# Two-wheel self-balancing teaching robot

**Who and why**
- University and school control labs teach feedback on a machine that falls over when the code is wrong.
- The labs own the robots, run them every term and repair them with their own technicians.

**What it must do**
- Balance and drive on two wheels, and carry 4 kg on top on a level floor.
- Give 0.44 N m peak torque at each wheel.
- Reach 0.8 m/s unladen, even on a nearly empty battery.
- Climb a 15° ramp unladen.
- Measure wheel travel to 0.2 mm or finer.
- Sense obstacles ahead, show readings on the robot and send them by radio.

**Size and mass**
- At most 210 mm wide and 170 mm high, for the storage shelves.
- At least 15 mm floor clearance when upright, for cable covers.
- At most 1.0 kg without payload.

**Power and connections**
- 12 V system; a 90-minute lesson on one charge.
- Charges from the labs' 12.6 V, 1 A chargers with 5.5 × 2.1 mm plugs.
- Programs load over USB-C with the robot fully assembled.
- The battery must pass UN 38.3 for transport.

**Life in the lab**
- Dry rooms and hard floors.
- It falls forwards and backwards many times a lesson. Battery and cables must not take the blow.
- Students can see the working parts from outside.
- Technicians change a wheel, a drive, the battery or any electronic function with hand tools and no soldering.

**Supply**
- 3,000 a year.
- The maker has an assembly shop with a test bench, and regular suppliers for circuit boards, plastics, rubber, castings, sheet metal, machined parts, springs, wire forms, printing, finishing and cable sets.

## Design

## What the wheels must do

I budget 0.93 kg for the robot: 0.91 kg for the parts drawn, the rest for wires, grease and small board parts. With 4 kg on top, each wheel carries 4.93 × 9.81 / 2 = 24 N. With a 67 mm tyre, the unladen 15° ramp needs 0.93 × 9.81 × sin 15° × 0.0335 / 2 = 0.040 N m a wheel.

Balancing sets the peak. I estimate the unladen centre of mass at 35 mm above the axle, so holding the body at a lean takes little torque. Four kilograms at the cover, 115.5 mm above the axle, changes that: the tipping moment is about 4.8 N m times the sine of the lean. Two wheels at 0.44 N m hold at most 10°. Laden driving must therefore be gentle.

## Two motors end to end, shafts low

The axles share one line, so two 37 mm gearmotors can't lie side by side unless a belt or another gear stage joins them to the wheels. I put them end to end. From its mounting face to the back of its magnet disc each measures 50.3 mm, and the faces are 111 mm apart, so the discs clear each other by 10.4 mm. Width over the tyres is 186.5 mm.

A concentric gearbox would put the 20 mm radius bracket 13.5 mm above the floor, which is too low. With the output 7 mm below the motor axis, clearance is 20.5 mm. The two drives are one unit, turned half round.

## Thirty to one

The motor is a bought 12 V brushed type: 11,000 rpm, 0.36 A rated. At 30:1 the wheel turns at 366 rpm, or 1.28 m/s, and at 0.96 m/s on 9 V. At 40:1 it would manage only 0.72 m/s on 9 V. At 20:1 the peak worked out below would fall by a third, to about 0.32 N m.

The driver limits each motor to 2.5 A. That gives 2.4 A × 10 mN m/A × 30 × 0.66 = 0.475 N m, with torque constant and efficiency both estimates. Rated torque is 0.098 N m; on these estimates it takes 0.6 A, more than the catalogue's 0.36 A.

Four spur stages of 2, 2, 2.5 and 3 fit in 22 mm of length. Module is 0.5, and every pinion has 12 teeth, shifted by +0.35 to avoid undercut. The output mesh carries 0.44 / 0.009 = 49 N on a 4 mm face.

At 6,000 gearboxes a year, tooling pays. The plates are die-cast zinc with their pillars and gear stops cast on. Compound gears are injection-moulded steel powder, because a hob has no room to run out beside the larger wheel. The output gear is pressed and sintered; the motor pinion is hobbed brass.

Metal all round would hide the gears from the students, so the sleeve between the plates is clear PVC tube with a 0.5 mm wall. It only keeps the grease in and dust out: the pillars hold the plates apart.

## Carrying an overhung wheel

The wheel's middle plane lies 20.5 mm beyond the front bush, and the bushes are 24 mm apart. The 24 N wheel load puts 44 N on the front bush and 20 N on the tail bush. Peak gear force can add 28 and 24 N. The front bush then sees 72 / (6 × 4) = 3 MPa, modest for oil-soaked bronze. Ball bearings would drag less, but a 10 mm bearing would leave less than 1 mm of wall in the 12 mm boss. At a friction of 0.1, wheel load costs 0.016 N m, a sixth of the rated torque.

The C45 shaft bends most in its 4.5 mm neck, just behind the output gear: 44 N × 11 mm over 8.9 mm³ is 54 MPa. Tripled for the sharp step, that stays below C45's 250 MPa or so in fatigue.

Each motor hangs on a stamped and bent bracket of 2 mm mild steel, 40 mm wide. Its weakest section runs through the outer pair of screw holes, 30 mm inside the wheel's plane: 24 × 30 / 21.1 = 34 MPa at most, against a yield of 235. Motor flanges folded from the chassis would save eight screws, but one bent flange would scrap the chassis.

## Counting travel at the fast end

A 13 pole-pair disc on the output shaft would give 52 counts a turn, or 4 mm of travel. On the motor's rear shaft it gives 13 × 4 × 30 = 1,560 counts, or 0.13 mm. The price is that the encoder can't see gear lash. I expect about 1.1° of lost motion at the wheel, which misses the 0.2 mm on reversal and stays open.

## Wheels that come off with one screw

A nickel-plated brass coupling grips the shaft's flat and ends in a 12 mm hexagon. The moulded ABS rim slides onto it and one M4 screw holds it. Side cores form the rim's bead grooves, so the rubber tyre buttons on without glue, over a foam liner.

## Three decks, battery in the lower bay

The 24 mm pack can't hang below motors that clear the floor by about 20 mm. On the top deck it would cover the display and meet the floor first. It goes between the chassis and the middle plate, in a 32 mm bay. Its sides and charging socket stay inside the 66 mm deck depth, so a backward fall lands on the cover's edge.

All decks are 118 × 66 × 3 mm and laser-cut, which needs no tool at 3,000 a year. The chassis is 5052 aluminium: it takes the wheel moments, and countersunk screw heads must lie flush under the pack. The middle plate is black acrylic, light and insulating. The cover is clear acrylic, so the boards stay visible.

With 40 N at its centre, the cover as a beam between posts sees 40 × 112 / 4 / 90 = 12 MPa, above the 10 or so that acrylic bears for long. It sags about 3 mm, more with creep; the display is 3.9 mm below. A 4 mm cover would see 7 MPa and sag 1.3 mm.

## Pack, cables and boards

The 12.6 V charger calls for three lithium-ion cells in series, 2.55 Ah. They sit in a welded, flame-retardant ABS case with a protection board and resettable fuses. At 1.2 A for both motors at rated torque and an assumed 0.3 A for the rest, they last 1.7 hours.

One large board would be cheaper to assemble, but one fault would replace everything. A carrier board therefore takes plug-in controller, regulator, driver, inertial, radio and ultrasonic modules, and the display plugs into the controller. The USB-C plug passes beside the ultrasonic board.

Both six-wire motor cables are wired straight through, pin 1 to pin 1. They rise behind the pack through 30 × 6 mm slots. The pack overhangs these slots, so a plug can't pass once it is in place.

## Building and repairing it

Gearmotors go on their brackets, then under the chassis. Wheels follow, then the cables go up through the chassis slot. The pack goes on, the cables pass through the middle plate, and that deck is lowered. The carrier, modules and cover come next, and the battery plug is last. Screws that clamp acrylic get 0.1 N m.

The pack peels off hook-and-loop tape. A drive needs the pack out, four bracket screws undone with an L-shaped key in the 32 mm bay, and one plug pulled. A motor cable is the slowest repair, because it must be threaded again. Cells can't be changed singly: the case is welded.

## Check against the brief

The model that follows lacks the bumpers, strap, 4 mm cover, cable tie and USB-C socket asked for here. They, the tests and the buyer's answer on travel must come before release.

- **Payload, 4 kg:** to be tested. Shaft and brackets are strong enough by calculation, but the cover must be 4 mm thick: at 3 mm it is overstressed, and its sag leaves only about 1 mm over the display. The wheels can't hold more than 10° of lean. The load must sit clear of the radio board, which stands 4.5 mm above the cover. It must also be strapped down, or a fall can drop it on someone's foot. A 20 mm strap must come in the box; each end loops through a slot and round the cover's edge, and so stays out of the gap over the display. The slots leave only a 4.5 mm strip of acrylic at that edge; whether it holds 4 kg in a fall is to be tested.
- **Peak torque, 0.44 N m:** to be tested; the estimate is 0.475, but at 9 V a stalled motor draws only 2.4 A: 0.46 before driver and lead losses. If that ends below 0.44, the motor must change.
- **Speed:** to be tested; 0.96 m/s without load at 9 V leaves 0.16 m/s for rolling drag and balancing.
- **Ramp:** met, 0.040 of 0.098 N m.
- **Travel:** met while rolling one way, 0.13 mm a count; missed on reversal, where 1.1° of lost motion adds about 0.6 mm. Question for the buyer: must 0.2 mm hold on reversal too? That takes 210.5 / 0.2 = 1,053 counts a turn on the output shaft: a finer encoder at the coupling, if one fits behind the wheel, or else a new gearbox.
- **Obstacle sensing, readings, radio:** met by the modules.
- **Width and height:** met, 186.5 and 153.5 mm.
- **Floor clearance:** met, 20.5 mm.
- **Mass:** to be tested by weighing; the budget of 0.93 kg leaves 0.07 kg in hand.
- **12 V and charger:** met: 3 × 4.2 = 12.6 V, 5.5 × 2.1 mm socket, fuse holding 1.25 A.
- **90 minutes:** to be tested; 1.7 hours by calculation with new cells, 1.4 once they fade to 80 per cent. Unless lessons draw less, the pack needs larger cells.
- **USB-C when assembled:** not shown; a 12.4 mm wide plug would clear the ultrasonic board by 0.5 mm, but the socket itself isn't drawn and must be.
- **UN 38.3:** to be tested.
- **Falls:** backwards, battery and cables are drawn 1.2 and 0.5 mm inside the cover's edge, but the cables need a tie to stay there, and the controller board lies level with that edge. How long the acrylic cover's edge lasts is to be tested. Missed forwards: the front motor cable's loop stands about 9 mm ahead of the decks and brushes the floor first. The ultrasonic sensor also stands 0.5 mm proud there. Bumpers front and rear must catch the robot, laden too, before cable, board, cover or load lands, and last through repeated falls. Their shape has to be worked out to clear the 15° ramp, the ultrasonic beam and the USB-C and charging plugs, and with the thicker cover they must add less than the 0.07 kg in hand.
- **Visible working parts:** met for boards, motors and wheels, and for the gears through their clear sleeve. Whether the sleeve resists the grease is to be tested.
- **Repairs without soldering:** met; an encoder is changed with its drive.
- **3,000 a year:** the chosen processes suit it, but a supplier for the powder-metal gears must be found; not costed.

design.py (build123d, millimetres) builds the pieces and their assembly, and ends with product, the parts list, where each made piece names the folder of its shop programs. Its other words: bodies: what moves as one, the first standing still; joins: how the copies of a body hold; joints: a tree, each at 0 in the pose drawn; holds_by: the pair that keeps a setting, or hand, or load; stops: copies that meet at the end of a range; couples: gears, screws, belts and cables; rolls: how it runs on the floor; cables: drawn only; order: each copy with the way it comes from, and how far; show: about six seconds of the product at work; along: threaded on before the wire is fixed; carries: the load of its use; yearly: how many are made in a year; spec: the ratings, loads, sizes and flows of such a product; drives: what moves each axis; tools: tool points with their payload; balances: it walks, flies, swims or balances. Part 1 of 3:

FILE: design.py
"""Two-wheel self-balancing teaching robot: three decks on brass posts over two 30:1 gearmotors."""
from math import acos, atan2, cos, degrees, dist, pi, radians, sin, tan

from build123d import *


UP = (Align.CENTER, Align.CENTER, Align.MIN)
DOWN = (Align.CENTER, Align.CENTER, Align.MAX)


def polar(radius, angle, centre=(0, 0)):
    return centre[0] + radius * cos(radians(angle)), centre[1] + radius * sin(radians(angle))


def bearing(start, end):
    return degrees(atan2(end[1] - start[1], end[0] - start[0]))


def corners(x, y):
    return [(-x, -y), (x, -y), (x, y), (-x, y)]


def row(count, pitch):
    return [((k - (count - 1) / 2) * pitch, 0) for k in range(count)]


# ---- Decks
TYRE_D = 67
TRACK = 160
AXLE_Z = TYRE_D / 2
DECK_L, DECK_W, DECK_T, DECK_R = 118, 66, 3, 3
CHASSIS_TOP = 71
LOWER_POST, UPPER_POST, BOARD_POST = 32, 40, 10
POST_AF, POST_STUD, POST_THREAD = 4.7, 8, 7  # M3 hexagon standoffs
MIDDLE_TOP = CHASSIS_TOP + LOWER_POST + DECK_T
COVER_TOP = MIDDLE_TOP + UPPER_POST + DECK_T
M3_HOLE = 3.2
POSTS = corners(56, 30)
BOARD_HOLES = corners(44, 27.5)
SPARE_HOLES = corners(45, 19)
SMALL_HOLE, SMALL_HOLES = 2.2, corners(23.5, 29.5)
STRAP_SLOT, STRAP_SLOTS = (25, 3), [(0, -27), (0, 27)]
RIBBON_SLOT, RIBBON_X = (30, 6), 7.5  # passes an XH plug, and keeps both motor cables inside the decks
CABLE_SLOT, CABLE_SLOT_X = (32, 14), 38
TIE_SLOT, TIE_SLOTS = (8, 3), [(-22.5, 0), (22.5, 0)]
RADIO_NOTCH = (-46.5, 3.5, 25)  # inner x, from y, to y
TERMINAL_NOTCH = (39, -22, 4)  # inner x, from y, to y
HEADER_NOTCH = (25, 21, 35)  # inner y, from x, to x
NOTCH_R, NOTCH_LIP_R = 4, 1.5

# ---- Gearbox: z runs outward along the motor's axis from the mounting face, y is up
GEARBOX_X = 55.5
GEARBOX_D, GEARBOX_L = 37, 22
SHAFT_OFFSET = 7
MOTOR_Z = AXLE_Z + SHAFT_OFFSET
OUTPUT = (0, -SHAFT_OFFSET)
MOUNT_HOLES = [polar(31 / 2, 60 * k) for k in range(6)]  # 37 mm gearmotor face: six M3 on a 31 mm circle
BOSS_D, BOSS_H = 12, 6
FRONT_T, FRONT_FLANGE, REAR_T = 4.5, 0.8, 3.5
REAR_FACE = REAR_T - GEARBOX_L
SLEEVE_WALL, SLEEVE_PLAY = 0.5, 0.25
SLEEVE_NOTCH, SLEEVE_NOTCH_ANGLES = 2, (-20, 200)
SLEEVE_L = GEARBOX_L - REAR_T - FRONT_FLANGE - SLEEVE_PLAY
SPIGOT_D = GEARBOX_D - 2 * SLEEVE_WALL - SLEEVE_PLAY
RING_H, RING_W = 1.2, 1.2  # centres the sleeve on the rear plate
PILLAR_D, PILLAR_THREAD = 4, 6.5
PILLARS = [polar(15, angle) for angle in (90, 218, 322)]  # uneven, so the plates go together one way only
PEDESTAL_D = 4
DRAFT = 1.5
BUSH_D, BUSH_L, BUSH_CORE, BUSH_PRESS = 8, 4, 7.2, 0.03
TAIL_D, TAIL_BUSH_D, TAIL_BUSH_L = 3, 4.5, 3  # ISO 3547 bush in the rear plate, 24 from the front one
PIN_D, PIN_L, PIN_BORE = 2, 20, 2.03
M2_HOLE, M25_HOLE = 2.2, 2.7
LEAD_IN = 0.3

# ---- Gears: 2 x 2 x 2.5 x 3 = 30, greased for life
MODULE, PRESSURE_ANGLE, SHIFT, BACKLASH = 0.5, 20, 0.35, 0.02
PINION_TEETH, FAST_TEETH, SLOW_TEETH, OUTPUT_TEETH = 12, 24, 30, 36
FAST_WHEEL, FAST_L = 2.4, 5.7  # face width, length with its pinion
SLOW_WHEEL, SLOW_L = 2.8, 7.7
OUTPUT_WHEEL, PINION_L = 4, 3.6
LEVEL_GAP, GEAR_PLAY, END_PLAY = 0.5, 0.15, 0.1  # between wheels, at each end of a gear, along a shaft
FIRST_Z = REAR_FACE + 0.3
SECOND_Z = FIRST_Z + FAST_WHEEL + LEVEL_GAP
THIRD_Z = SECOND_Z + FAST_WHEEL + LEVEL_GAP
PINION_Z = FIRST_Z + FAST_WHEEL - PINION_L
FAST_CENTRES, SLOW_CENTRES, OUTPUT_CENTRES = (MODULE * (PINION_TEETH + z) / 2 for z in (FAST_TEETH, SLOW_TEETH, OUTPUT_TEETH))
FIRST_PIN = polar(FAST_CENTRES, 6)  # raised, so that its pedestal clears the output gear
SECOND_PIN = polar(FAST_CENTRES, 145, FIRST_PIN)
SPAN = dist(OUTPUT, SECOND_PIN)
THIRD_PIN = polar(OUTPUT_CENTRES, bearing(OUTPUT, SECOND_PIN) + degrees(acos((OUTPUT_CENTRES**2 + SPAN**2 - SLOW_CENTRES**2) / (2 * OUTPUT_CENTRES * SPAN))), OUTPUT)
GEAR_PINS = [FIRST_PIN, SECOND_PIN, THIRD_PIN]

# ---- Output shaft
SHAFT_D, SHAFT_PLAY, SHAFT_END = 6, 0.03, 20.5  # 6 mm D shaft
FLAT_HEIGHT, FLAT_L = 2.5, 12  # 5.5 over the flat
SHIM_D, SHIM_T = 12, 0.5  # DIN 988; the outer one is picked in steps of 0.1 to set the end play
SEAT_D, SEAT_PRESS = 5, 0.04
SHOULDER_Z = -FRONT_T - SHIM_T
NECK_D, NECK_END, TAIL_END = 4.5, REAR_FACE + 0.5, REAR_FACE - TAIL_BUSH_L
CLIP_GROOVE, CLIP_D, CLIP_T, GROOVE_W = 5, 11, 0.7, 0.75  # DIN 6799
GROOVE_Z = BOSS_H + SHIM_T + END_PLAY

# ---- Coupling
COUPLING_AF, COUPLING_L, COUPLING_Z = 12, 18, 8  # 12 mm model-car wheel hexagon
COUPLING_D, COUPLING_ROUND = 11.8, 12
KNURL_TEETH, KNURL_DEPTH, KNURL_L = 24, 0.3, 10.5
COUPLING_BORE, COUPLING_DRILL, COUPLING_SCREW_Z, COUPLING_CHAMFER = 12.6, 5.8, 5.5, 1.2

# ---- Motor and encoder: z = 0 is the can's front
CAN_D, CAN_L, CAN_WALL, CAN_R = 33, 18.5, 1, 1.2
BAND_D, BAND_L = 32.4, 4  # where the can stands out of its flux ring
MOTOR_CLOCK = -15  # the encoder plug points this far above level
MOTOR_BOSS_D, MOTOR_BOSS_H, MOTOR_SHAFT_D = 8, 2, 2
MOTOR_SCREW_R, MOTOR_SCREW_ANGLES, MOTOR_THREAD = 9.5, (145, 325), 2.5
MOTOR_SCREWS = [polar(MOTOR_SCREW_R, angle + MOTOR_CLOCK) for angle in MOTOR_SCREW_ANGLES]
KEY_ANGLES, KEY_W, CAP_T, CAP_BOSS_H = (5, 53), 2, 2.2, 1.2
ARMATURE_D, STACK_Z, STACK_L, POLES, COMMUTATOR_D = 23, -12, 7, 5, 5
TAB_R, TAB_W, TAB_T = 12.5, 1.8, 0.4
SPACER_D, SPACER_H, SPACER_WALL = 32, 3, 1
ENCODER_D, ENCODER_HOLE, TAB_HOLE = 32, 4, 2.2
BOARD_T = 1.6
DISC_D, DISC_T, DISC_GAP, DISC_POLE_PAIRS = 14, 3.5, 1.7, 13
DISC_Z = -CAN_L - SPACER_H - BOARD_T - DISC_GAP - DISC_T

# ---- Motor bracket, in the gearbox's frame
BRACKET_W, BRACKET_T, BRACKET_BEND_R, BRACKET_FOOT, BRACKET_CORNER_R = 40, 2, 2, 33.5, 3
BRACKET_TOP = CHASSIS_TOP - DECK_T - MOTOR_Z
BRACKET_SCREW_X, BRACKET_SCREW_Y = (50, 27), 15
BRACKET_SCREWS = [(side * x, y) for side in (-1, 1) for x in BRACKET_SCREW_X for y in (-BRACKET_SCREW_Y, BRACKET_SCREW_Y)]
BOSS_HOLE, BRACKET_HOLE = BOSS_D + 0.3, 3.4
CLINCH_HOLE, CLINCH_D, CLINCH_H, CLINCH_SHANK = 4.2, 6.3, 1.5, 0.9

# ---- Wheel: z runs outward from its middle plane
RIM_R, RIM_HALF, RIM_FLANGE = 26, 13, 1.3
BARREL_R, BARREL_INSIDE = 24.4, 22.7
BEAD_RIB_R, BEAD_RIB_Z, BEAD_RIB_W = 25.4, 8.3, 1.2
SPOKES, SPOKE_PHASE, SPOKE_ROOT, SPOKE_TIP, SPOKE_T = 10, 5, 2.7, 4.6, 3
WINDOW_IN, WINDOW_OUT, WINDOW_R = 6.2, 22.6, 0.45
DISH = [(20, RIM_HALF), (11, 10.4), (4.5, 5.6)]  # the spokes' face, from the rim to the screw's recess
DISH_BACK = [(19, RIM_HALF - SPOKE_T), (13, 8), (8.8, 4.5)]
WHEEL_Z = TRACK / 2 - GEARBOX_X
HUB_FLOOR = COUPLING_Z + COUPLING_L - WHEEL_Z
HUB_R, HUB_WEB, HUB_SOCKET, HUB_PLAY, HUB_HOLE = 8.6, 2.2, 5.5, 0.05, 4.3
TYRE_HALF, TREAD_DEPTH, TYRE_WALL, TREAD_PITCHES = 13.25, 1, 1.8, 24
# Tread blocks as (along, across); each comes twice a pitch, the second turned half round
CENTRE_BLOCK = [(-2.4, -6.3), (-3.7, -5.1), (-3.7, 1.6), (-1.2, 1.6), (-0.5, 0.9), (-0.5, -2.1), (0.4, -2.9), (3.6, -2.9), (3.6, -4.2), (1.6, -6.3)]
CENTRE_SIPE = [(1.2, -5), (-1.7, -5), (-2.5, -4.2), (-2.5, -0.2), (-1.7, -0.2), (-1.7, -3.7), (-1.2, -4.2), (1.2, -4.2)]
SHOULDER_BLOCK = [(-3.8, -15), (-3.8, -8.6), (-2.6, -7.4), (2.6, -7.4), (3.8, -8.6), (3.8, -15), (0.4, -15), (0.4, -11.2), (-0.4, -11.2), (-0.4, -15)]
SHOULDER_SIPE = [(-2.5, -12), (-2.5, -9.4), (-1.8, -8.7), (1.8, -8.7), (2.5, -9.4), (2.5, -12), (1.7, -12), (1.7, -9.5), (-1.7, -9.5), (-1.7, -12)]
SHOULDER_STAGGER = 2.5  # degrees
BEAD_STRETCH, BEAD_SQUEEZE = 0.5, 0.4  # drawn free: each bead is stretched onto the barrel and squeezed between rib and flange
LINER_D, LINER_WALL, LINER_W = 61, 6, 15  # fills the room between barrel and tread

# ---- Battery pack: z = 0 is its seam
PACK_L, PACK_W, PACK_H, PACK_R, PACK_EDGE_R = 88.6, 61.6, 24, 4, 1.5
PACK_X = -3  # the pack lies over the axle and inside the decks, so that a fall lands on the frame
PACK_WALL, PACK_DRAFT, LIP_W, LIP_H, LIP_PLAY = 1.8, 1, 0.9, 1.5, 0.1
DIRECTOR_W, DIRECTOR_H = 0.5, 0.4  # energy director of the ultrasonic weld
PACK_FLOOR = PACK_WALL - PACK_H / 2
TAPE_L, TAPE_W, TAPE_T = 80, 44, 3
CELL_D, CELL_L, CELL_PITCH, CELL_X = 18.4, 65, 18.6, 2  # 18650 cells
CELL_ENDS, CELL_BUTTON_D, CELL_BUTTON_H = (CELL_X - CELL_L / 2, CELL_X + CELL_L / 2), 6.6, 1.2
CRADLE_X, CRADLE_H = (CELL_X - 20, CELL_X + 20), 5
STRIP_W, STRIP_T, STRIP_TAIL, STRIP_TIP, STRIP_ANGLE = 8, 0.2, 10.6, 3, 44  # an end strip's tail points into the groove between two cells
PAD_W, PAD_T = 10, 1.5
INSULATOR_D, INSULATOR_BORE, INSULATOR_T = 18, 9, 0.3  # fish paper: a ring on each plus pole, a sheet over each end of the three cells
RIB_T, RIB_H, RIB_PLAY, RIB_DRAFT, BUTTRESS_L = 1.1, 9, 0.15, 0.5, 5
STOP_X = [end + side * (STRIP_T + INSULATOR_T + RIB_PLAY + RIB_T / 2) for end, side in zip(CELL_ENDS, (-1, 1))]  # walls that stop the cells endwise
GUARD_L, GUARD_H, GUARD_T = 50, 20, 1.2  # protection board
GUARD_X = STOP_X[1] + (RIB_T + GUARD_T) / 2 + RIB_PLAY
PACK_FUSE, CHARGE_FUSE = (5.1, 7.4, 1.2), (3.2, 4.5, 1)  # sizes 2920 and 1812
JACK_X, JACK_D, JACK_FLATS, JACK_FLANGE, JACK_L, JACK_LUGS = -36.2, 8, 7, 9.5, 12, 4  # 5.5 x 2.1 charging socket
OUTLET_Y, XT30_BODY, XT30_WAIST, XT30_NOSE, XT30_PITCH = 14, (5.2, 10.2), (4.2, 9.2), (3.7, 8.6), 5  # XT30 pair
XT30_FLANGE, XT30_NOSE_L, XT30_PLUG_L, XT30_PIN, XT30_CUP_D, XT30_CUP_L = 1, 5.5, 9, 2, 2.6, 2
LEAD_D, RIBBON_D = 2, 1.5  # 1 mm2 and 0.2 mm2
POWER_WIRE_D, TAP_WIRE_D = 1.8, 1.2  # in the pack: 0.75 mm2 and 0.2 mm2

# ---- Boards. A connector is (x, y, angle, pins, pitch, drill); its pins lie along its own x, its mouth faces its own -y
PITCH, XH_PITCH, ZH_PITCH, PIN_SIDE, CONTACT = 2.54, 2.5, 1.5, 0.64, 0.6
SOCKET_H, LOW_SOCKET_H, HEADER_BAR, HEADER_OUT, HEADER_TAIL = 8.5, 4.3, 2.5, 6, 3
XH_H, XH_BACK, XH_MOUTH, XH_ENDS, XH_WALL, XH_DRILL, XH_PLUG_OUT = 6.1, 2.2, 9.2, 4.9, 0.8, 0.95, 2  # JST S6B-XH-A and S3B-XH-A
XH_LEG_W, XH_LEG_H, XH_LEG_BEHIND, XH_KEY_W = 1.2, 3.5, 2.3, 1.2
ZH_H, ZH_BACK, ZH_MOUTH, ZH_ENDS, ZH_WALL, ZH_PIN = 3.7, 1, 6, 3, 0.6, 0.45  # JST S6B-ZR
CARRIER_L, CARRIER_W, CARRIER_R = 97, 63, 4
CARRIER_NOTCH = (RIBBON_X, 19, 4.5, 1)  # x, width, depth, radius: the rear motor cable comes up through it
CARRIER_TOP = MIDDLE_TOP + BOARD_POST + BOARD_T
MODULE_Z = CARRIER_TOP + SOCKET_H + HEADER_BAR
CONTROLLER_AT, CONTROLLER_L, CONTROLLER_W, CONTROLLER_R = (15, 7), 47, 52, 2
CONTROLLER_HOLE, CONTROLLER_HOLES = 2.5, corners(21, 23.5)
CONTROLLER_PARTS = {
    "left": (-8.5 * PITCH, -2, 90, 15, PITCH, 1),
    "right": (8.5 * PITCH, -2, 90, 15, PITCH, 1),
    "display": (1, 6, 0, 6, PITCH, 1),
    "boot": (2, 23, 0, 3, PITCH, 1),
    "debug": (13.5, 23.8, 0, 4, PITCH, 1),
}
CONTROLLER_LEFT = "+5V GND PB7 PB6 PB5 PA11 PA8 PB15 PB14 PB13 PB12 PB11 PB10 PB1 PB0"  # pinout from the front
CONTROLLER_RIGHT = "GND +3V3 PA12 PB8 PB9 GND PA0 PA1 PA2 PA3 PA4 PA5 PA6 PA7 +3V3"
BUTTONS, BUTTON_W, BUTTON_H = [(-17, 17), (-10, 17)], 4.5, 4
USB_X = 14.2  # a USB-C plug, 12.4 wide, passes the ranger
REGULATOR_AT, REGULATOR_L, REGULATOR_W, REGULATOR_R = (-20, 7), 19, 51, 1
REGULATOR_PARTS = {"in": (0, -23.6, 0, 4, PITCH, 1), "out": (7.3, 9.5, 90, 4, PITCH, 1)}
CAPACITORS, CAPACITOR_D, CAPACITOR_H = [(-1.3, -16.8), (-1.3, 20.5)], 8, 10.2
DRIVER_AT, DRIVER_L, DRIVER_W, DRIVER_R = (-39, -10.5), 18.3, 21, 0.8
DRIVER_PARTS = {"power": (-3 * PITCH, 0, 90, 8, PITCH, 1), "logic": (3 * PITCH, 0, 90, 8, PITCH, 1)}
DRIVER_POWER, DRIVER_LOGIC = "GND GND B1 B2 A2 A1 +12V +12V", "GND PB12 +3V3 PB14 PA11 PB13 PA8 STBY"  # pinout from the front
DRIVER_CHIP_AT, DRIVER_CHIP, DRIVER_CAPACITOR_AT, TANTALUM = (0.5, 1), (4.4, 9.7, 1.2), (0, -6.5), (3.5, 2.8, 1.9)
IMU_AT, IMU_L, IMU_W, IMU_ROW = (-37.9, 14), 15.6, 20.5, 6.5
DISPLAY_L, DISPLAY_W, DISPLAY_T, DISPLAY_BAR, DISPLAY_GLASS = 28, 27, 1, 1, (27, 20, 1.4)
RADIO_L, RADIO_W, RADIO_FOOT = 37, 16, 2.4
RANGER_L, RANGER_H, TRANSDUCER_D, TRANSDUCER_L, TRANSDUCER_PITCH, TRANSDUCER_BORE = 45, 20, 16, 12, 26, 13.2
MESH_DEPTH, MESH_T, MESH_PITCH, MESH_HOLE, RADIATOR_D = 3, 0.3, 1, 0.7, 7
RANGER_VIAS, CRYSTAL_Y, CRYSTAL, CRYSTAL_BASE = [(-18.8, 8.4), (-21, 6), (-21, -6)], 7.2, (10, 3.8, 3.5), (11.2, 4.8, 0.6)
SWITCH_L, SWITCH_W, SWITCH_H, SWITCH_TRAVEL, KNOB = 12.8, 5.4, 6, 4, 4
TERMINAL_H, TERMINAL_FRONT, TERMINAL_BACK, TERMINAL_PORT_Z, TERMINAL_CAGE, TERMINAL_SCREW = 10, 4, 3.6, 3.4, 6.5, 3
FERRULE_D, FERRULE_L, COLLAR_D, COLLAR_L = 1.7, 6, 4, 7.5


def shifted(part, by):
    return (part[0] + by[0], part[1] + by[1], *part[2:])


CARRIER_PARTS = {
    "battery": (44.5, -18, 90, 2, 5, 1.3),
    "switch": (6.4, -24.9, 0, 3, 4, 1.2),
    "front motor": (-20.9, -21.8, 0, 6, XH_PITCH, XH_DRILL),
    "rear motor": (RIBBON_X, 15, 180, 6, XH_PITCH, XH_DRILL),
    "enable": (-36.2, -27.5, 0, 3, PITCH, 1),
    "serial": (19.8, -22, 0, 3, XH_PITCH, XH_DRILL),
    "sensor": (32.2, -25, 0, 6, ZH_PITCH, 0.7),
    "ranger": (0, -19.6, 0, 4, PITCH, 1),
    "radio": (-39, 15.5, -90, 6, PITCH, 1),
    "imu": (IMU_AT[0] + IMU_ROW, IMU_AT[1], 90, 8, PITCH, 1),
    "driver power": shifted(DRIVER_PARTS["power"], DRIVER_AT),
    "driver logic": shifted(DRIVER_PARTS["logic"], DRIVER_AT),
    "regulator in": shifted(REGULATOR_PARTS["in"], REGULATOR_AT),
    "regulator out": shifted(REGULATOR_PARTS["out"], REGULATOR_AT),
    "controller left": shifted(CONTROLLER_PARTS["left"], CONTROLLER_AT),
    "controller right": shifted(CONTROLLER_PARTS["right"], CONTROLLER_AT),
}
ENCODER_PARTS = {"socket": (-7.8, 0, -90, 6, XH_PITCH, XH_DRILL), "motor": (0, 0, 90, 2, 2 * TAB_R, TAB_HOLE)}
MOTOR_PINOUT = "{} +3V3 {} {} GND {}"  # motor, encoder phases, motor: the same on all four sockets, so one straight cable fits either side
MOTOR_AMPS = 2.5  # the driver's current limit
TERMINAL_POLES = row(*CARRIER_PARTS["battery"][3:5])
FLAT_SOCKET_BACK, FLAT_SOCKET_MOUTH = 1.5, 10

# ---- Screw heads as (diameter, height)
PAN = {3: (5.5, 2), 4: (7, 2.6)}  # JIS B 1111
BUTTON = (5.7, 1.65)  # ISO 7380, M3
WASHERS = {3: [(6, 0.5), (5.4, 0.7)], 4: [(8, 0.8)]}  # JIS B 1188: a captive plain washer, and on M3 a spring washer too
WASHERS_T = {d: sum(thick for _, thick in stack) for d, stack in WASHERS.items()}
SUNK = 2.24  # ISO 10642: head over thread diameter


def turned(points):
    """A half section (radius, z) to revolve about z."""
    with BuildSketch(Plane.XZ) as section:
        Polygon(*points, align=None)
    return section.sketch


def pins_of(part):
    x, y, angle, count, pitch, _ = part
    return [polar(along, angle, (x, y)) for along, _ in row(count, pitch)]


# ======== Decks

def deck_outline():
    with BuildSketch() as deck:
        RectangleRounded(DECK_L, DECK_W, DECK_R)
        with Locations(*POSTS):
            Circle(M3_HOLE / 2, mode=Mode.SUBTRACT)
    return deck.sketch


def chassis_outline():
    with BuildSketch() as plate:
        add(deck_outline())
        with Locations(*BOARD_HOLES, *BRACKET_SCREWS):
            Circle(M3_HOLE / 2, mode=Mode.SUBTRACT)
        with Locations(*SMALL_HOLES):
            Circle(SMALL_HOLE / 2, mode=Mode.SUBTRACT)
        for at, slot in zip(STRAP_SLOTS, (STRAP_SLOT, RIBBON_SLOT)):
            with Locations(at):
                SlotOverall(*slot, mode=Mode.SUBTRACT)
    return plate.sketch


def make_chassis():
    with BuildPart() as chassis:
        extrude(chassis_outline(), amount=DECK_T)
        with Locations(*[(x, y, DECK_T) for x, y in BRACKET_SCREWS]):
            CounterSinkHole(M3_HOLE / 2, SUNK * 3 / 2, counter_sink_angle=90)
    return chassis.part


def make_middle_plate():
    with BuildPart() as plate:
        with BuildSketch():
            add(deck_outline())
            with Locations(*BOARD_HOLES, *SPARE_HOLES):
                Circle(M3_HOLE / 2, mode=Mode.SUBTRACT)
            with GridLocations(2 * CABLE_SLOT_X, 0, 2, 1):
                SlotOverall(*CABLE_SLOT, rotation=90, mode=Mode.SUBTRACT)
            with Locations(STRAP_SLOTS[1]):
                SlotOverall(*RIBBON_SLOT, mode=Mode.SUBTRACT)
        extrude(amount=DECK_T)
    return plate.part


def make_cover():
    with BuildPart() as cover:
        with BuildSketch() as plate:
            add(deck_outline())
            with Locations(*STRAP_SLOTS):
                SlotOverall(*STRAP_SLOT, mode=Mode.SUBTRACT)
            with Locations(*TIE_SLOTS):
                SlotOverall(*TIE_SLOT, mode=Mode.SUBTRACT)
            whole = {tuple(round(v, 3) for v in corner) for corner in plate.vertices()}
            for inner, start, end in (RADIO_NOTCH, TERMINAL_NOTCH):
                with Locations((2 * inner, (start + end) / 2)):
                    RectangleRounded(2 * abs(inner), end - start, NOTCH_R, mode=Mode.SUBTRACT)
            inner, start, end = HEADER_NOTCH
            with Locations(((start + end) / 2, 2 * inner)):
                RectangleRounded(end - start, 2 * inner, NOTCH_LIP_R, mode=Mode.SUBTRACT)
            lips = [v for v in plate.vertices() if tuple(round(c, 3) for c in v) not in whole and (abs(v.X) > DECK_L / 2 - 0.01 or v.Y > DECK_W / 2 - 0.01)]
            fillet(lips, NOTCH_LIP_R)
        extrude(amount=DECK_T)
    return cover.part


def make_bracket():
    inside = BRACKET_TOP - BRACKET_T
    with BuildPart() as bracket:
        with BuildSketch(Plane.YZ) as angle:
            Polygon((-BRACKET_W / 2, 0), (inside, 0), (inside, -BRACKET_FOOT), (BRACKET_TOP, -BRACKET_FOOT), (BRACKET_TOP, BRACKET_T), (-BRACKET_W / 2, BRACKET_T), align=None)
            fillet(angle.vertices().sort_by_distance((inside, 0, 0))[0], BRACKET_BEND_R)
            fillet(angle.vertices().sort_by_distance((BRACKET_TOP, BRACKET_T, 0))[0], BRACKET_BEND_R + BRACKET_T)
        extrude(amount=BRACKET_W / 2, both=True)
        fillet(bracket.edges().filter_by(Axis.Y).group_by(Axis.Z)[0], BRACKET_CORNER_R)
        with BuildSketch():
            Rectangle(BRACKET_W + 2, BRACKET_W, align=(Align.CENTER, Align.MAX))
            Circle(BRACKET_W / 2, mode=Mode.SUBTRACT)
            with Locations(*MOUNT_HOLES):
                Circle(BRACKET_HOLE / 2)
            with Locations(OUTPUT):
                Circle(BOSS_HOLE / 2)
        extrude(amount=BRACKET_T, mode=Mode.SUBTRACT)
        with BuildSketch(Plane.XZ.offset(-BRACKET_TOP)):
            with Locations(*[(y, x - GEARBOX_X) for x, y in BRACKET_SCREWS if x > 0]):
                Circle(CLINCH_HOLE / 2)
        extrude(amount=BRACKET_T, mode=Mode.SUBTRACT)
    return bracket.part


# ======== Gearbox

def gear_outline(teeth, shift):
    """Involute teeth, one of them centred on +x."""
    involute = lambda angle: tan(angle) - angle
    pressure, pitch = radians(PRESSURE_ANGLE), MODULE * teeth / 2
    base, tip, root = pitch * cos(pressure), pitch + MODULE * (1 + shift), pitch - MODULE * (1.25 - shift)
    half = (pi / 2 + 2 * shift * tan(pressure) - BACKLASH / MODULE) / teeth + involute(pressure)
    flank = [(r, degrees(half - involute(acos(base / r)))) for r in (base + (tip - base) * (k / 4) ** 1.5 for k in range(5))]
    step, foot = 360 / teeth, flank[0][1]
    with BuildLine() as tooth:
        for side in (-1, 1):
            Line(polar(root, side * foot), polar(base, side * foot))
            Spline(*[polar(r, side * angle) for r, angle in flank])
        ThreePointArc(*[polar(tip, side * flank[-1][1]) for side in (-1, 0, 1)])
        ThreePointArc(polar(root, foot), polar(root, step / 2), polar(root, step - foot))
    with BuildSketch() as outline:
        make_face([edge.rotate(Axis.Z, k * step) for k in range(teeth) for edge in tooth.edges()])
    return outline.sketch


def make_pinion():
    with BuildPart() as pinion:
        extrude(gear_outline(PINION_TEETH, SHIFT), amount=PINION_L)
        with Locations(Plane.XY.rotated((180, 0, 0))):
            CounterSinkHole(MOTOR_SHAFT_D / 2, MOTOR_SHAFT_D / 2 + LEAD_IN, counter_sink_angle=90)
    return pinion.part


def compound_gear(teeth, face, length):
    with BuildPart() as gear:
        extrude(gear_outline(teeth, -SHIFT), amount=face)
        extrude(gear_outline(PINION_TEETH, SHIFT), amount=length)
        with Locations(Plane.XY.rotated((180, 0, 0))):
            CounterSinkHole(PIN_BORE / 2, PIN_BORE / 2 + LEAD_IN, counter_sink_angle=90)
    return gear.part


def make_fast_gear():
    return compound_gear(FAST_TEETH, FAST_WHEEL, FAST_L)


def make_slow_gear():
    return compound_gear(SLOW_TEETH, SLOW_WHEEL, SLOW_L)


def make_output_gear():
    with BuildPart() as gear:
        extrude(gear_outline(OUTPUT_TEETH, -SHIFT), amount=OUTPUT_WHEEL)
        with Locations((0, 0, OUTPUT_WHEEL)):
            CounterSinkHole(SEAT_D / 2, SEAT_D / 2 + LEAD_IN / 2, counter_sink_angle=90)
    return gear.part


def make_output_shaft():
    journal, tail, seat, end = (SHAFT_D - SHAFT_PLAY) / 2, (TAIL_D - SHAFT_PLAY) / 2, (SEAT_D + SEAT_PRESS) / 2, SHOULDER_Z - OUTPUT_WHEEL
    with BuildPart() as shaft:
        revolve(turned([(0, TAIL_END), (tail - LEAD_IN, TAIL_END), (tail, TAIL_END + LEAD_IN), (tail, NECK_END), (NECK_D / 2, NECK_END), (NECK_D / 2, end),
                        (seat, end + LEAD_IN), (seat, SHOULDER_Z), (journal, SHOULDER_Z),  # the seat is knurled
                        (journal, GROOVE_Z), (CLIP_GROOVE / 2, GROOVE_Z), (CLIP_GROOVE / 2, GROOVE_Z + GROOVE_W), (journal, GROOVE_Z + GROOVE_W),
                        (journal, SHAFT_END - LEAD_IN), (journal - LEAD_IN, SHAFT_END), (0, SHAFT_END)]), Axis.Z)
        with Locations((0, FLAT_HEIGHT, SHAFT_END)):
            Box(SHAFT_D, SHAFT_D, FLAT_L, align=(Align.CENTER, Align.MIN, Align.MAX), mode=Mode.SUBTRACT)
    return shaft.part


def front_plate_casting():
    slope = tan(radians(DRAFT))
    with BuildPart() as plate:
        revolve(turned([(0, 0), (GEARBOX_D / 2, 0), (GEARBOX_D / 2, -FRONT_FLANGE), (SPIGOT_D / 2, -FRONT_FLANGE),
                        (SPIGOT_D / 2 - slope * (FRONT_T - FRONT_FLANGE), LEAD_IN - FRONT_T), (SPIGOT_D / 2 - 2 * LEAD_IN, -FRONT_T), (0, -FRONT_T)]), Axis.Z)
        with Locations(OUTPUT):
            Cone(BOSS_D / 2, BOSS_D / 2 - slope * BOSS_H, BOSS_H, align=UP)
        chamfer(plate.edges().group_by(Axis.Z)[-1], LEAD_IN)
        for (x, y), gear_z in ((FIRST_PIN, FIRST_Z), (SECOND_PIN, SECOND_Z)):  # pedestals that keep the fast gears in their levels
            tip = gear_z + FAST_L + GEAR_PLAY
            with Locations((x, y, tip)):
                Cone(PEDESTAL_D / 2, PEDESTAL_D / 2 + slope * (-FRONT_T - tip), -FRONT_T - tip, align=UP)
        with Locations((*OUTPUT, -FRONT_T)):
            Cone(BUSH_CORE / 2, BUSH_CORE / 2 - slope * (FRONT_T + BOSS_H), FRONT_T + BOSS_H, align=UP, mode=Mode.SUBTRACT)
    return plate.part


def make_front_plate():
    with BuildPart() as plate:
        add(front_plate_casting())
        with Locations((*OUTPUT, BOSS_H)):
            CounterSinkHole(BUSH_D / 2, BUSH_D / 2 + LEAD_IN, BUSH_L, 90)
        with Locations(*MOUNT_HOLES):
            Hole(3 / 2)
        with Locations(*GEAR_PINS):
            Hole(PIN_BORE / 2)
        with Locations(*PILLARS):
            CounterSinkHole(M2_HOLE / 2, SUNK * 2 / 2, counter_sink_angle=90)
    return plate.part


def rear_plate_casting():
    slope, ring = tan(radians(DRAFT)), SPIGOT_D / 2
    with BuildPart() as plate:
        revolve(turned([(MOTOR_BOSS_D / 2 - 0.5, -GEARBOX_L), (GEARBOX_D / 2 - LEAD_IN - slope * REAR_T, -GEARBOX_L), (GEARBOX_D / 2 - slope * REAR_T, LEAD_IN - GEARBOX_L),
                        (GEARBOX_D / 2, REAR_FACE), (ring, REAR_FACE), (ring - LEAD_IN / 2, REAR_FACE + RING_H), (ring - RING_W, REAR_FACE + RING_H),
                        (ring - RING_W - LEAD_IN / 2, REAR_FACE), (MOTOR_BOSS_D / 2 - 0.7, REAR_FACE)]), Axis.Z)
        with BuildSketch(Plane.XY.offset(-FRONT_T)):
            with Locations(*PILLARS):
                Circle(PILLAR_D / 2)
        extrude(amount=REAR_FACE + FRONT_T, taper=-1)
        for (x, y), gear_z in zip(GEAR_PINS, (FIRST_Z, SECOND_Z, THIRD_Z)):
            high = gear_z - GEAR_PLAY - REAR_FACE
            with Locations((x, y, REAR_FACE)):
                Cone(PEDESTAL_D / 2 + slope * high, PEDESTAL_D / 2, high, align=UP)
    return plate.part


def make_rear_plate():
    with BuildPart() as plate:
        add(rear_plate_casting())
        Hole(MOTOR_BOSS_D / 2)
        with Locations(*GEAR_PINS):
            Hole(PIN_D / 2)
        with Locations((*OUTPUT, REAR_FACE)):
            CounterSinkHole(TAIL_BUSH_D / 2, (TAIL_BUSH_D + LEAD_IN) / 2, counter_sink_angle=90)
        with Locations(*[(x, y, REAR_FACE) for x, y in MOTOR_SCREWS]):
            CounterSinkHole(M25_HOLE / 2, SUNK * 2.5 / 2, counter_sink_angle=90)
        with Locations(*[(x, y, -FRONT_T) for x, y in PILLARS]):
            Hole(2 / 2, PILLAR_THREAD)
    return plate.part


def ring(outside, bore, length):
    with BuildPart() as part:
        Cylinder(outside / 2, length, align=UP)
        Hole(bore / 2)
    return part.part


def make_sleeve():
    with BuildPart() as sleeve:
        add(ring(GEARBOX_D, GEARBOX_D - 2 * SLEEVE_WALL, SLEEVE_L))
        with Locations(*[Rot(0, 0, angle) * Pos(GEARBOX_D / 2, 0, SLEEVE_L) for angle in SLEEVE_NOTCH_ANGLES]):
            Box(4 * SLEEVE_WALL, SLEEVE_NOTCH, SLEEVE_NOTCH, align=DOWN, mode=Mode.SUBTRACT)
    return sleeve.part


def make_bush(outside, bore, length):
    with BuildPart() as bush:
        add(ring(outside + BUSH_PRESS, bore, length))
        chamfer(bush.edges().filter_by(GeomType.CIRCLE), 0.2)
    return bush.part


def make_shim():
    return ring(SHIM_D, SHAFT_D, SHIM_T)


def make_gear_pin():
    with BuildPart() as pin:
        Cylinder(PIN_D / 2, PIN_L, align=UP)
        Cylinder((PIN_D + SEAT_PRESS) / 2, REAR_T, align=UP)  # knurled
        chamfer(pin.edges().group_by(Axis.Z)[0] + pin.edges().group_by(Axis.Z)[-1], LEAD_IN)
    return pin.part


def make_clip():
    with BuildPart() as clip:
        with BuildSketch():
            Circle(CLIP_D / 2)
            Circle(CLIP_GROOVE / 2, mode=Mode.SUBTRACT)
            Rectangle(CLIP_D, 0.82 * CLIP_GROOVE, align=(Align.MIN, Align.CENTER), mode=Mode.SUBTRACT)
        extrude(amount=CLIP_T)
    return clip.part


def make_coupling():
    body, corner = COUPLING_D / 2, COUPLING_AF / cos(radians(30)) / 2 + 0.1
    with BuildPart() as coupling:
        revolve(turned([(0, 0), (body - LEAD_IN, 0), (body, LEAD_IN), (body, COUPLING_ROUND), (corner, COUPLING_ROUND),
                        (corner, COUPLING_L - COUPLING_CHAMFER), (corner - COUPLING_CHAMFER, COUPLING_L), (0, COUPLING_L)]), Axis.Z)
        with BuildSketch():
            RegularPolygon(COUPLING_AF / 2, 6, major_radius=False)
        extrude(amount=COUPLING_L, mode=Mode.INTERSECT)
        with BuildSketch():  # straight knurl
            with PolarLocations(body, KNURL_TEETH):
                RegularPolygon(KNURL_DEPTH, 4)
        extrude(amount=KNURL_L, mode=Mode.SUBTRACT)
        with Locations(Plane.XY.rotated((180, 0, 0))):
            CounterSinkHole(SHAFT_D / 2, SHAFT_D / 2 + LEAD_IN, COUPLING_BORE, 90)
            Hole(COUPLING_DRILL / 2, COUPLING_BORE + 0.5)
        with Locations((0, 0, COUPLING_L)):
            CounterSinkHole(4 / 2, 4 / 2 + LEAD_IN, counter_sink_angle=90)
        with Locations((0, 0, COUPLING_SCREW_Z)):
            Cylinder(3 / 2, COUPLING_AF, rotation=(-90, 0, 0), align=UP, mode=Mode.SUBTRACT)
    return coupling.part


# ======== Motor and encoder

def make_motor_can():
    with BuildPart() as can:
        Cylinder(CAN_D / 2, CAN_L, align=DOWN)
        fillet(can.edges().group_by(Axis.Z)[-1], CAN_R)
        with Locations((0, 0, -CAN_L)):
            add(ring(CAN_D + 1, BAND_D, BAND_L), mode=Mode.SUBTRACT)
        with Locations((0, 0, -CAN_WALL)):
            Cylinder(CAN_D / 2 - CAN_WALL, CAN_L, align=DOWN, mode=Mode.SUBTRACT)
        Cylinder(MOTOR_BOSS_D / 2 - 0.02, MOTOR_BOSS_H, align=UP)  # holds the front bush
        chamfer(can.edges().group_by(Axis.Z)[-1], LEAD_IN)
        Hole(MOTOR_SHAFT_D / 2 + 0.03)
        with Locations(*[polar(MOTOR_SCREW_R, angle) for angle in MOTOR_SCREW_ANGLES]):
            Cylinder(2, MOTOR_THREAD, align=DOWN)
            Hole(2.5 / 2)
        with Locations(*[Rot(0, 0, angle) * Pos(CAN_D / 2, 0, -CAN_L) for angle in KEY_ANGLES]):
            Box(4 * CAN_WALL, KEY_W, CAP_T, align=UP, mode=Mode.SUBTRACT)
    return can.part


def make_motor_magnets():
    with BuildPart() as magnets:
        with BuildSketch(Plane.XY.offset(STACK_Z - 1.5)):
            Circle(CAN_D / 2 - CAN_WALL)
            Circle(ARMATURE_D / 2 + 0.4, mode=Mode.SUBTRACT)
            Rectangle(ARMATURE_D / 2, CAN_D, mode=Mode.SUBTRACT)
        extrude(amount=STACK_L + 3)
    return magnets.part


def make_motor_cap():
    with BuildPart() as cap:
        with BuildSketch(Plane.XY.offset(-CAN_L)):
            with Locations(*[Rot(0, 0, angle) for angle in KEY_ANGLES]):
                Rectangle(BAND_D / 2 - 0.05, KEY_W, align=(Align.MIN, Align.CENTER))
            Circle(CAN_D / 2 - CAN_WALL)
            with GridLocations(0, 2 * TAB_R, 1, 2):
                Rectangle(TAB_W, TAB_T, mode=Mode.SUBTRACT)
        extrude(amount=CAP_T)
        with Locations((0, 0, -CAN_L)):
            Cylinder(MOTOR_BOSS_D / 2 - 0.1, CAP_BOSS_H, align=DOWN)  # holds the rear bush
        Hole(MOTOR_SHAFT_D / 2 + 0.03)
    return cap.part


def make_motor_brushes():
    """Two solder tabs, each with its spring arm and carbon block."""
    arm_z = CAP_T - CAN_L + 0.4
    with BuildPart() as brushes:
        with PolarLocations(0, 2):
            with Locations((0, TAB_R, arm_z + 1.6)):
                Box(TAB_W, TAB_T, 0.4 + 1.6 + CAP_T + SPACER_H + BOARD_T + 1.4, align=DOWN)
            with Locations((0, TAB_R, arm_z)):
                Box(0.3, TAB_R - COMMUTATOR_D / 2 - 1, 1.6, align=(Align.CENTER, Align.MAX, Align.MIN))
            with Locations((0, COMMUTATOR_D / 2 + 0.02, arm_z)):
                Box(2, 2.5, 1.6, align=(Align.CENTER, Align.MIN, Align.MIN))
    return brushes.part


def make_motor_armature():
    tip = PINION_Z + PINION_L + GEARBOX_L
    with BuildPart() as armature:
        with BuildSketch(Plane.XY.offset(STACK_Z)):
            Circle(ARMATURE_D / 2)
            Circle(ARMATURE_D / 2 - 1.5, mode=Mode.SUBTRACT)
            with PolarLocations(ARMATURE_D / 2, POLES, 180 / POLES):
                Rectangle(4, 2, mode=Mode.SUBTRACT)
            with PolarLocations(0, POLES):
                Rectangle(ARMATURE_D / 2 - 1, 2.4, align=(Align.MIN, Align.CENTER))
            Circle(3.2)
        extrude(amount=STACK_L)
        shaft, knurl, back, front = MOTOR_SHAFT_D / 2, MOTOR_SHAFT_D / 2 + 0.02, CAP_T - CAN_L + END_PLAY, -CAN_WALL - END_PLAY
        revolve(turned([(0, DISC_Z), (shaft, DISC_Z), (shaft, back), (COMMUTATOR_D / 2, back), (COMMUTATOR_D / 2, STACK_Z), (2, STACK_Z), (2, front),
                        (shaft, front), (shaft, tip - PINION_L), (knurl, tip - PINION_L), (knurl, tip), (0, tip)]), Axis.Z)
    return armature.part


def make_motor_winding():
    with BuildPart() as winding:
        for angle in range(0, 360, 360 // POLES):
            with BuildSketch(Plane.YZ.rotated((0, 0, angle)).offset(4.2)):
                with Locations((0, STACK_Z + STACK_L / 2)):
                    RectangleRounded(5.6, STACK_L + 3.2, 2)
                    Rectangle(2.4, STACK_L, mode=Mode.SUBTRACT)
            extrude(amount=5.2)
    return winding.part


def make_encoder_spacer():
    """A shallow cup; the socket's solder tails lie in it."""
    slope = tan(radians(DRAFT)) * SPACER_H
    with BuildPart() as spacer:
        revolve(turned([(MOTOR_BOSS_D / 2, 0), (SPACER_D / 2 - slope, 0), (SPACER_D / 2, SPACER_H), (SPACER_D / 2 - SPACER_WALL, SPACER_H),
                        (SPACER_D / 2 - SPACER_WALL - slope, SPACER_WALL), (MOTOR_BOSS_D / 2, SPACER_WALL)]), Axis.Z)
        fillet(spacer.edges().filter_by(GeomType.CIRCLE).group_by(Axis.Z)[1].sort_by(SortBy.RADIUS)[-1], SPACER_WALL / 3)
        with GridLocations(0, 2 * TAB_R, 1, 2):
            Hole(TAB_HOLE / 2)
    return spacer.part


def make_magnet_disc():
    with BuildPart() as disc:
        add(ring(DISC_D, MOTOR_SHAFT_D - SEAT_PRESS, DISC_T))
        chamfer(disc.edges().filter_by(GeomType.CIRCLE), 0.2)
    return disc.part


# ======== Wheel

def spoke_back():
    """The room behind the spokes, as a half section."""
    rear = BARREL_INSIDE + tan(radians(0.75)) * (2 * RIM_HALF - SPOKE_T)
    with BuildSketch(Plane.XZ) as room:
        with BuildLine():
            Polyline(DISH_BACK[-1], (HUB_R, HUB_FLOOR + HUB_WEB), (0, HUB_FLOOR + HUB_WEB), (0, -RIM_HALF), (rear, -RIM_HALF), (BARREL_INSIDE, RIM_HALF - SPOKE_T), DISH_BACK[0])
            ThreePointArc(*DISH_BACK)
        make_face()
    return room.sketch


def make_rim():
    lean, face = 0.1, HUB_FLOOR + HUB_WEB  # lean: draft on flanges and ribs, for the side cores
    half = [(BARREL_R, BEAD_RIB_Z - BEAD_RIB_W / 2), (BEAD_RIB_R, BEAD_RIB_Z - BEAD_RIB_W / 2 + lean), (BEAD_RIB_R, BEAD_RIB_Z + BEAD_RIB_W / 2 - lean),
            (BARREL_R, BEAD_RIB_Z + BEAD_RIB_W / 2), (BARREL_R, RIM_HALF - RIM_FLANGE - lean), (RIM_R, RIM_HALF - RIM_FLANGE), (RIM_R, RIM_HALF - LEAD_IN), (RIM_R - LEAD_IN, RIM_HALF)]
    with BuildPart() as rim:
        with BuildSketch(Plane.XZ):
            with BuildLine():
                Polyline(DISH[-1], (WASHERS[4][0][0] / 2 + 0.2, face), (0, face), (0, -RIM_HALF), *[(r, -z) for r, z in half[::-1]], *half, DISH[0])
                ThreePointArc(*DISH)
            make_face()
        revolve(axis=Axis.Z)
        revolve(spoke_back(), Axis.Z, mode=Mode.SUBTRACT)
        with BuildSketch(Plane.XY.offset(face - 1), mode=Mode.PRIVATE) as window:
            edge = lambda r, width: polar(r, 180 / SPOKES - degrees(width / 2 / r))
            (x0, y0), (x1, y1) = edge(WINDOW_IN, SPOKE_ROOT), edge(WINDOW_OUT - 0.1, SPOKE_TIP + 0.3)
            with BuildLine():
                Polyline((x1, -y1), (x0, -y0), (x0, y0), (x1, y1))
                ThreePointArc((x1, y1), (WINDOW_OUT - 0.1, 0), (x1, -y1))
            make_face()
            fillet(window.vertices(), WINDOW_R)
        opening = extrude(window.sketch, amount=RIM_HALF, taper=-1, dir=(0, 0, 1), mode=Mode.PRIVATE)
        with PolarLocations(0, SPOKES, 180 / SPOKES):
            add(opening, mode=Mode.SUBTRACT)
        with Locations((0, 0, HUB_FLOOR - HUB_SOCKET)):
            Cone(HUB_R - 0.15, HUB_R, HUB_SOCKET + HUB_WEB, align=UP)
        with BuildSketch(Plane.XY.offset(HUB_FLOOR)):
            RegularPolygon((COUPLING_AF + HUB_PLAY) / 2, 6, major_radius=False)
        extrude(amount=-HUB_SOCKET, taper=-0.6, mode=Mode.SUBTRACT)
        chamfer(rim.faces().filter_by(Plane.XY).filter_by_position(Axis.Z, HUB_FLOOR - HUB_SOCKET - 0.01, HUB_FLOOR - HUB_SOCKET + 0.01)[0].inner_wires()[0].edges(), LEAD_IN)
        Hole(HUB_HOLE / 2)
    return rim.part


def tyre_section():
    crown, inside, bead = TYRE_D / 2, TYRE_D / 2 - TREAD_DEPTH - TYRE_WALL, RIM_HALF - RIM_FLANGE
    toe, heel, seat = BEAD_RIB_Z + (BEAD_RIB_W - BEAD_SQUEEZE) / 2, bead + BEAD_SQUEEZE / 2, BARREL_R - BEAD_STRETCH
    with BuildSketch(Plane.XZ) as section:
        with BuildLine():
            ThreePointArc((crown - 0.4, -10.5), (crown, 0), (crown - 0.4, 10.5))
            ThreePointArc((inside - 0.3, -9), (inside, 0), (inside - 0.3, 9))
            for side in (-1, 1):
                ThreePointArc((crown - 0.4, side * 10.5), (crown - 1.1, side * 12.2), (crown - 2.8, side * 13.1))
                ThreePointArc((crown - 2.8, side * 13.1), (crown - 5, side * TYRE_HALF), (RIM_R + 0.1, side * (RIM_HALF - 0.2)))
                Polyline((RIM_R + 0.1, side * (RIM_HALF - 0.2)), (RIM_R + 0.1, side * heel), (seat, side * (heel - 0.1)), (seat, side * toe), (BEAD_RIB_R, side * toe), (RIM_R + 1.2, side * 10.8))
                ThreePointArc((RIM_R + 1.2, side * 10.8), (inside - 1.4, side * 10.9), (inside - 0.3, side * 9))
        make_face()
    return section.sketch


def tread_floor():
    """The floor of the grooves, which run out over the shoulders."""
    floor = TYRE_D / 2 - TREAD_DEPTH
    half = [(floor - 0.1, 6.8), (floor - 0.45, 10.5), (floor - 2, 14), (BARREL_R - 1, 14)]
    return turned([*half, *[(r, -z) for r, z in half[::-1]]])


def make_tyre():
    with BuildPart() as pitch:
        for outline, sipe, stagger in ((CENTRE_BLOCK, CENTRE_SIPE, 0), (SHOULDER_BLOCK, SHOULDER_SIPE, SHOULDER_STAGGER)):
            for side in (1, -1):
                with BuildSketch(Plane.YZ.rotated((0, 0, side * stagger)).offset(RIM_R)):
                    for points, mode in ((outline, Mode.ADD), (sipe, Mode.SUBTRACT)):
                        Polygon(*[(-side * along, side * across) for along, across in points], align=None, mode=mode)
                extrude(amount=TYRE_D / 2 - RIM_R + 1, dir=(*polar(1, side * stagger), 0))
        revolve(tread_floor(), Axis.Z, mode=Mode.SUBTRACT)
        revolve(tyre_section(), Axis.Z, mode=Mode.INTERSECT)
    with BuildPart() as tyre:
        revolve(tyre_section(), Axis.Z)
        revolve(tread_floor(), Axis.Z, mode=Mode.INTERSECT)
        tread = [lug.rotate(Axis.Z, k * 360 / TREAD_PITCHES) for k in range(TREAD_PITCHES) for lug in pitch.solids()]
        add(tyre.solid().fuse(*tread, glue=True), mode=Mode.REPLACE, clean=False)
    return tyre.part


def make_liner():
    return ring(LINER_D, LINER_D - 2 * LINER_WALL, LINER_W)


# ======== Battery pack

def pack_outline(inset):
    with BuildSketch() as outline:
        RectangleRounded(PACK_L - 2 * inset, PACK_W - 2 * inset, PACK_R - inset)
    return outline.sketch


def jack_neck():
    """Round with two flats, so that a twisted plug can't turn the socket."""
    with BuildSketch() as neck:
        Circle(JACK_D / 2)
        Rectangle(JACK_D + 1, JACK_FLATS, mode=Mode.INTERSECT)
    return neck.sketch


def pack_ports(reach):
    """The openings for the charging socket and the outlet, both split by the seam."""
    with BuildPart() as ports:
        with BuildSketch(Plane.XZ.offset(2 * PACK_WALL - PACK_W / 2)):
            with Locations((JACK_X, 0)):
                add(jack_neck())
        extrude(amount=-reach)
        with BuildSketch(Plane.YZ.offset(PACK_L / 2 - 2 * PACK_WALL)):
            with Locations((OUTLET_Y, 0)):
                Rectangle(*XT30_WAIST, rotation=90)
        extrude(amount=reach)
    return ports.part

def seam_band(outer, inner):
    """A band round the seam between two insets, broken at the ports."""
    with BuildSketch() as band:
        add(pack_outline(outer))
        add(pack_outline(inner), mode=Mode.SUBTRACT)
        with Locations((JACK_X, PACK_W / 2), (PACK_L / 2, OUTLET_Y)):
            Rectangle(JACK_FLANGE, JACK_FLANGE + 1, mode=Mode.SUBTRACT)
    return band.sketch


def pack_ribs(wall_l, walls_y):
    """The walls that stop the cells endwise, their buttresses, and the slot of the protection board"""
    with BuildSketch() as ribs:
        with Locations(*[(x, y) for x in STOP_X for y in walls_y]):
            Rectangle(RIB_T, wall_l)
        with Locations((JACK_X, PACK_W / 2)):
            Rectangle(JACK_FLANGE + 1, 2 * JACK_L + 2, mode=Mode.SUBTRACT)
        with Locations((STOP_X[0], -CELL_PITCH), (STOP_X[0], 0)):
            Rectangle(BUTTRESS_L, RIB_T, align=(Align.MAX, Align.CENTER))
        with Locations(*[(GUARD_X + GUARD_T / 2 + RIB_PLAY, side * (GUARD_L / 2 - 3)) for side in (-1, 1)]):
            Rectangle(BUTTRESS_L + RIB_T / 2, RIB_T, align=(Align.MIN, Align.CENTER))
    return ribs.sketch


def pack_shell(side, ribs):
    with BuildPart() as shell:
        extrude(pack_outline(0), amount=side * PACK_H / 2, taper=PACK_DRAFT)
        fillet(shell.edges().group_by(Axis.Z)[-1 if side > 0 else 0], PACK_EDGE_R)
        extrude(pack_outline(PACK_WALL), amount=-side * PACK_FLOOR, taper=PACK_DRAFT, mode=Mode.SUBTRACT)
        fillet(shell.edges().filter_by_position(Axis.Z, -side * PACK_FLOOR - 0.01, -side * PACK_FLOOR + 0.01), PACK_WALL / 3)
        add(pack_ports(3 * PACK_WALL), mode=Mode.SUBTRACT)
        with BuildSketch(Plane.XY.offset(-side * PACK_FLOOR)):
            add(ribs)
        extrude(amount=-side * RIB_H, taper=RIB_DRAFT)
    return shell.part


def make_battery_tray():
    with BuildPart() as tray:
        add(pack_shell(-1, pack_ribs(PACK_W - PACK_WALL, [0])))
        extrude(seam_band(PACK_WALL - LIP_W, PACK_WALL), amount=LIP_H)  # the lip that locates the lid
        with BuildPart() as cradles:
            with BuildSketch(Plane.XY.offset(PACK_FLOOR)):
                with Locations(*[(x, 0) for x in CRADLE_X]):
                    Rectangle(RIB_T + 0.1, PACK_W - PACK_WALL)
            extrude(amount=CRADLE_H, taper=PACK_DRAFT)
            with GridLocations(0, CELL_PITCH, 1, 3):
                Cylinder(CELL_D / 2, PACK_L, rotation=(0, 90, 0), mode=Mode.SUBTRACT)
        with BuildSketch(Plane.XY.offset(PACK_FLOOR)):  # stops at the protection board's ends
            with Locations(*[(STOP_X[1], side * ((GUARD_L + RIB_T) / 2 + RIB_PLAY)) for side in (-1, 1)]):
                Rectangle(BUTTRESS_L - 1, RIB_T, align=(Align.MIN, Align.CENTER))
        extrude(amount=CRADLE_H, taper=PACK_DRAFT)
    return tray.part


def make_battery_lid():
    land = PACK_WALL - LIP_W - LIP_PLAY
    with BuildPart() as lid:
        add(pack_shell(1, pack_ribs(STRIP_W, (-CELL_PITCH, 0, CELL_PITCH))))  # the wires pass between its short walls
        extrude(pack_outline(land), amount=LIP_H + 2 * LIP_PLAY, mode=Mode.SUBTRACT)
        extrude(seam_band((land - DIRECTOR_W) / 2, (land + DIRECTOR_W) / 2), amount=-DIRECTOR_H, taper=30)  # the energy director as moulded: it melts into the tray's land
    return lid.part


def make_cell():
    with BuildPart() as cell:
        Cylinder(CELL_D / 2, CELL_L - CELL_BUTTON_H, align=UP)
        chamfer(cell.edges().filter_by(GeomType.CIRCLE), 0.4)
        Cylinder(CELL_BUTTON_D / 2, CELL_L, align=UP)
    return cell.part


def make_end_strip():
    half = STRIP_W / 2
    with BuildPart() as strip:
        with BuildSketch():
            Polygon((-half, -half), (half, -half), (STRIP_TAIL, -STRIP_TIP / 2), (STRIP_TAIL, STRIP_TIP / 2), (half, half), (-half, half), align=None)
        extrude(amount=STRIP_T)
    return strip.part


def make_end_sheet():
    with BuildPart() as sheet:
        with BuildSketch():
            Rectangle(STRIP_W + 0.2, 2 * CELL_PITCH)
            with GridLocations(0, CELL_PITCH, 1, 3):
                Circle(INSULATOR_D / 2)
        extrude(amount=INSULATOR_T)
    return sheet.part


def block(length, width, height):
    with BuildPart() as part:
        Box(length, width, height, align=UP)
    return part.part


def make_guard_board():
    with BuildPart() as guard:
        Box(GUARD_T, GUARD_L, GUARD_H, align=UP)
        with Locations(*[(GUARD_T / 2, y, GUARD_H / 2) for y in (-17, -11, -5)]):
            Box(1.6, 5, 6, align=(Align.MIN, Align.CENTER, Align.CENTER))
    return guard.part


def make_jack():
    """z = 0 is the case's outer face."""
    neck, back = -PACK_WALL - 0.1, 3 - JACK_L
    with BuildPart() as jack:
        revolve(turned([(0, 0), (JACK_FLANGE / 2, 0), (JACK_FLANGE / 2, 0.5), (JACK_FLANGE / 2 - 0.5, 1), (0, 1)]), Axis.Z)
        extrude(jack_neck(), amount=back)
        with Locations((0, 0, neck)):
            Cylinder(JACK_D / 2 + 0.5, 0.8, align=DOWN)
        with Locations((0, 0, 1)):
            Hole(5.7 / 2, -back)
        with Locations((0, 0, back)):
            Cylinder(2.1 / 2, -back, align=UP)
            with GridLocations(0, JACK_LUGS, 1, 2):
                Box(2, 0.4, JACK_L + back, align=DOWN)
    return jack.part


def xt30_outline(size):
    """Two corners are cut off at the minus end: the pair mates one way only."""
    with BuildSketch() as outline:
        Rectangle(*size)
        chamfer(outline.vertices().group_by(Axis.Y)[0], size[0] / 4)
    return outline.sketch


def make_outlet():
    """XT30 socket, its contacts sunk in the nose; z = 0 is the case's outer face."""
    neck = -PACK_WALL - 0.1
    with BuildPart() as outlet:
        extrude(xt30_outline(XT30_BODY), amount=XT30_FLANGE)
        extrude(xt30_outline(XT30_NOSE), amount=XT30_FLANGE + XT30_NOSE_L)
        chamfer(outlet.edges().group_by(Axis.Z)[-1], LEAD_IN)
        Box(*XT30_WAIST, -neck, align=DOWN)
        with Locations((0, 0, neck)):
            Box(*XT30_BODY, XT30_FLANGE, align=DOWN)
        with GridLocations(0, XT30_PITCH, 1, 2):
            with Locations((0, 0, neck - XT30_FLANGE)):
                Cylinder(XT30_CUP_D / 2, XT30_CUP_L, align=DOWN)
            with Locations((0, 0, XT30_FLANGE + XT30_NOSE_L)):
                Hole((XT30_PIN - SEAT_PRESS) / 2, XT30_NOSE_L)
    return outlet.part


def make_battery_plug():
    """XT30 plug; z = 0 is its mouth."""
    with BuildPart() as plug:
        extrude(xt30_outline(XT30_BODY), amount=XT30_PLUG_L)
        extrude(xt30_outline([size + 0.1 for size in XT30_NOSE]), amount=XT30_NOSE_L + 0.1, mode=Mode.SUBTRACT)
        with GridLocations(0, XT30_PITCH, 1, 2):
            with Locations((0, 0, XT30_PLUG_L)):
                Cylinder(XT30_PIN / 2, XT30_PLUG_L - 1, align=DOWN)
                Cylinder(XT30_CUP_D / 2, XT30_CUP_L, align=UP)
    return plug.part


# ======== Boards

def bare_board(outline, parts, holes=(), hole=0):
    with BuildPart() as board:
        with BuildSketch():
            add(outline)
            for part in parts.values():
                with Locations(*pins_of(part)):
                    Circle(part[5] / 2, mode=Mode.SUBTRACT)
            if holes:
                with Locations(*holes):
                    Circle(hole / 2, mode=Mode.SUBTRACT)
        extrude(amount=BOARD_T)
    return board.part


def carrier_outline():
    x, width, depth, radius = CARRIER_NOTCH
    with BuildSketch() as outline:
        RectangleRounded(CARRIER_L, CARRIER_W, CARRIER_R)
        with Locations((x, CARRIER_W / 2)):
            RectangleRounded(width, 2 * depth, radius, mode=Mode.SUBTRACT)
    return outline.sketch


def make_carrier_board():
    return bare_board(carrier_outline(), CARRIER_PARTS, BOARD_HOLES, M3_HOLE)


def make_controller_board():
    return bare_board(RectangleRounded(CONTROLLER_L, CONTROLLER_W, CONTROLLER_R), CONTROLLER_PARTS, CONTROLLER_HOLES, CONTROLLER_HOLE)


def make_regulator_board():
    return bare_board(RectangleRounded(REGULATOR_L, REGULATOR_W, REGULATOR_R), REGULATOR_PARTS)


def make_driver_board():
    return bare_board(RectangleRounded(DRIVER_L, DRIVER_W, DRIVER_R), DRIVER_PARTS)


def make_encoder_board():
    return bare_board(Circle(ENCODER_D / 2), ENCODER_PARTS, [(0, 0)], ENCODER_HOLE)
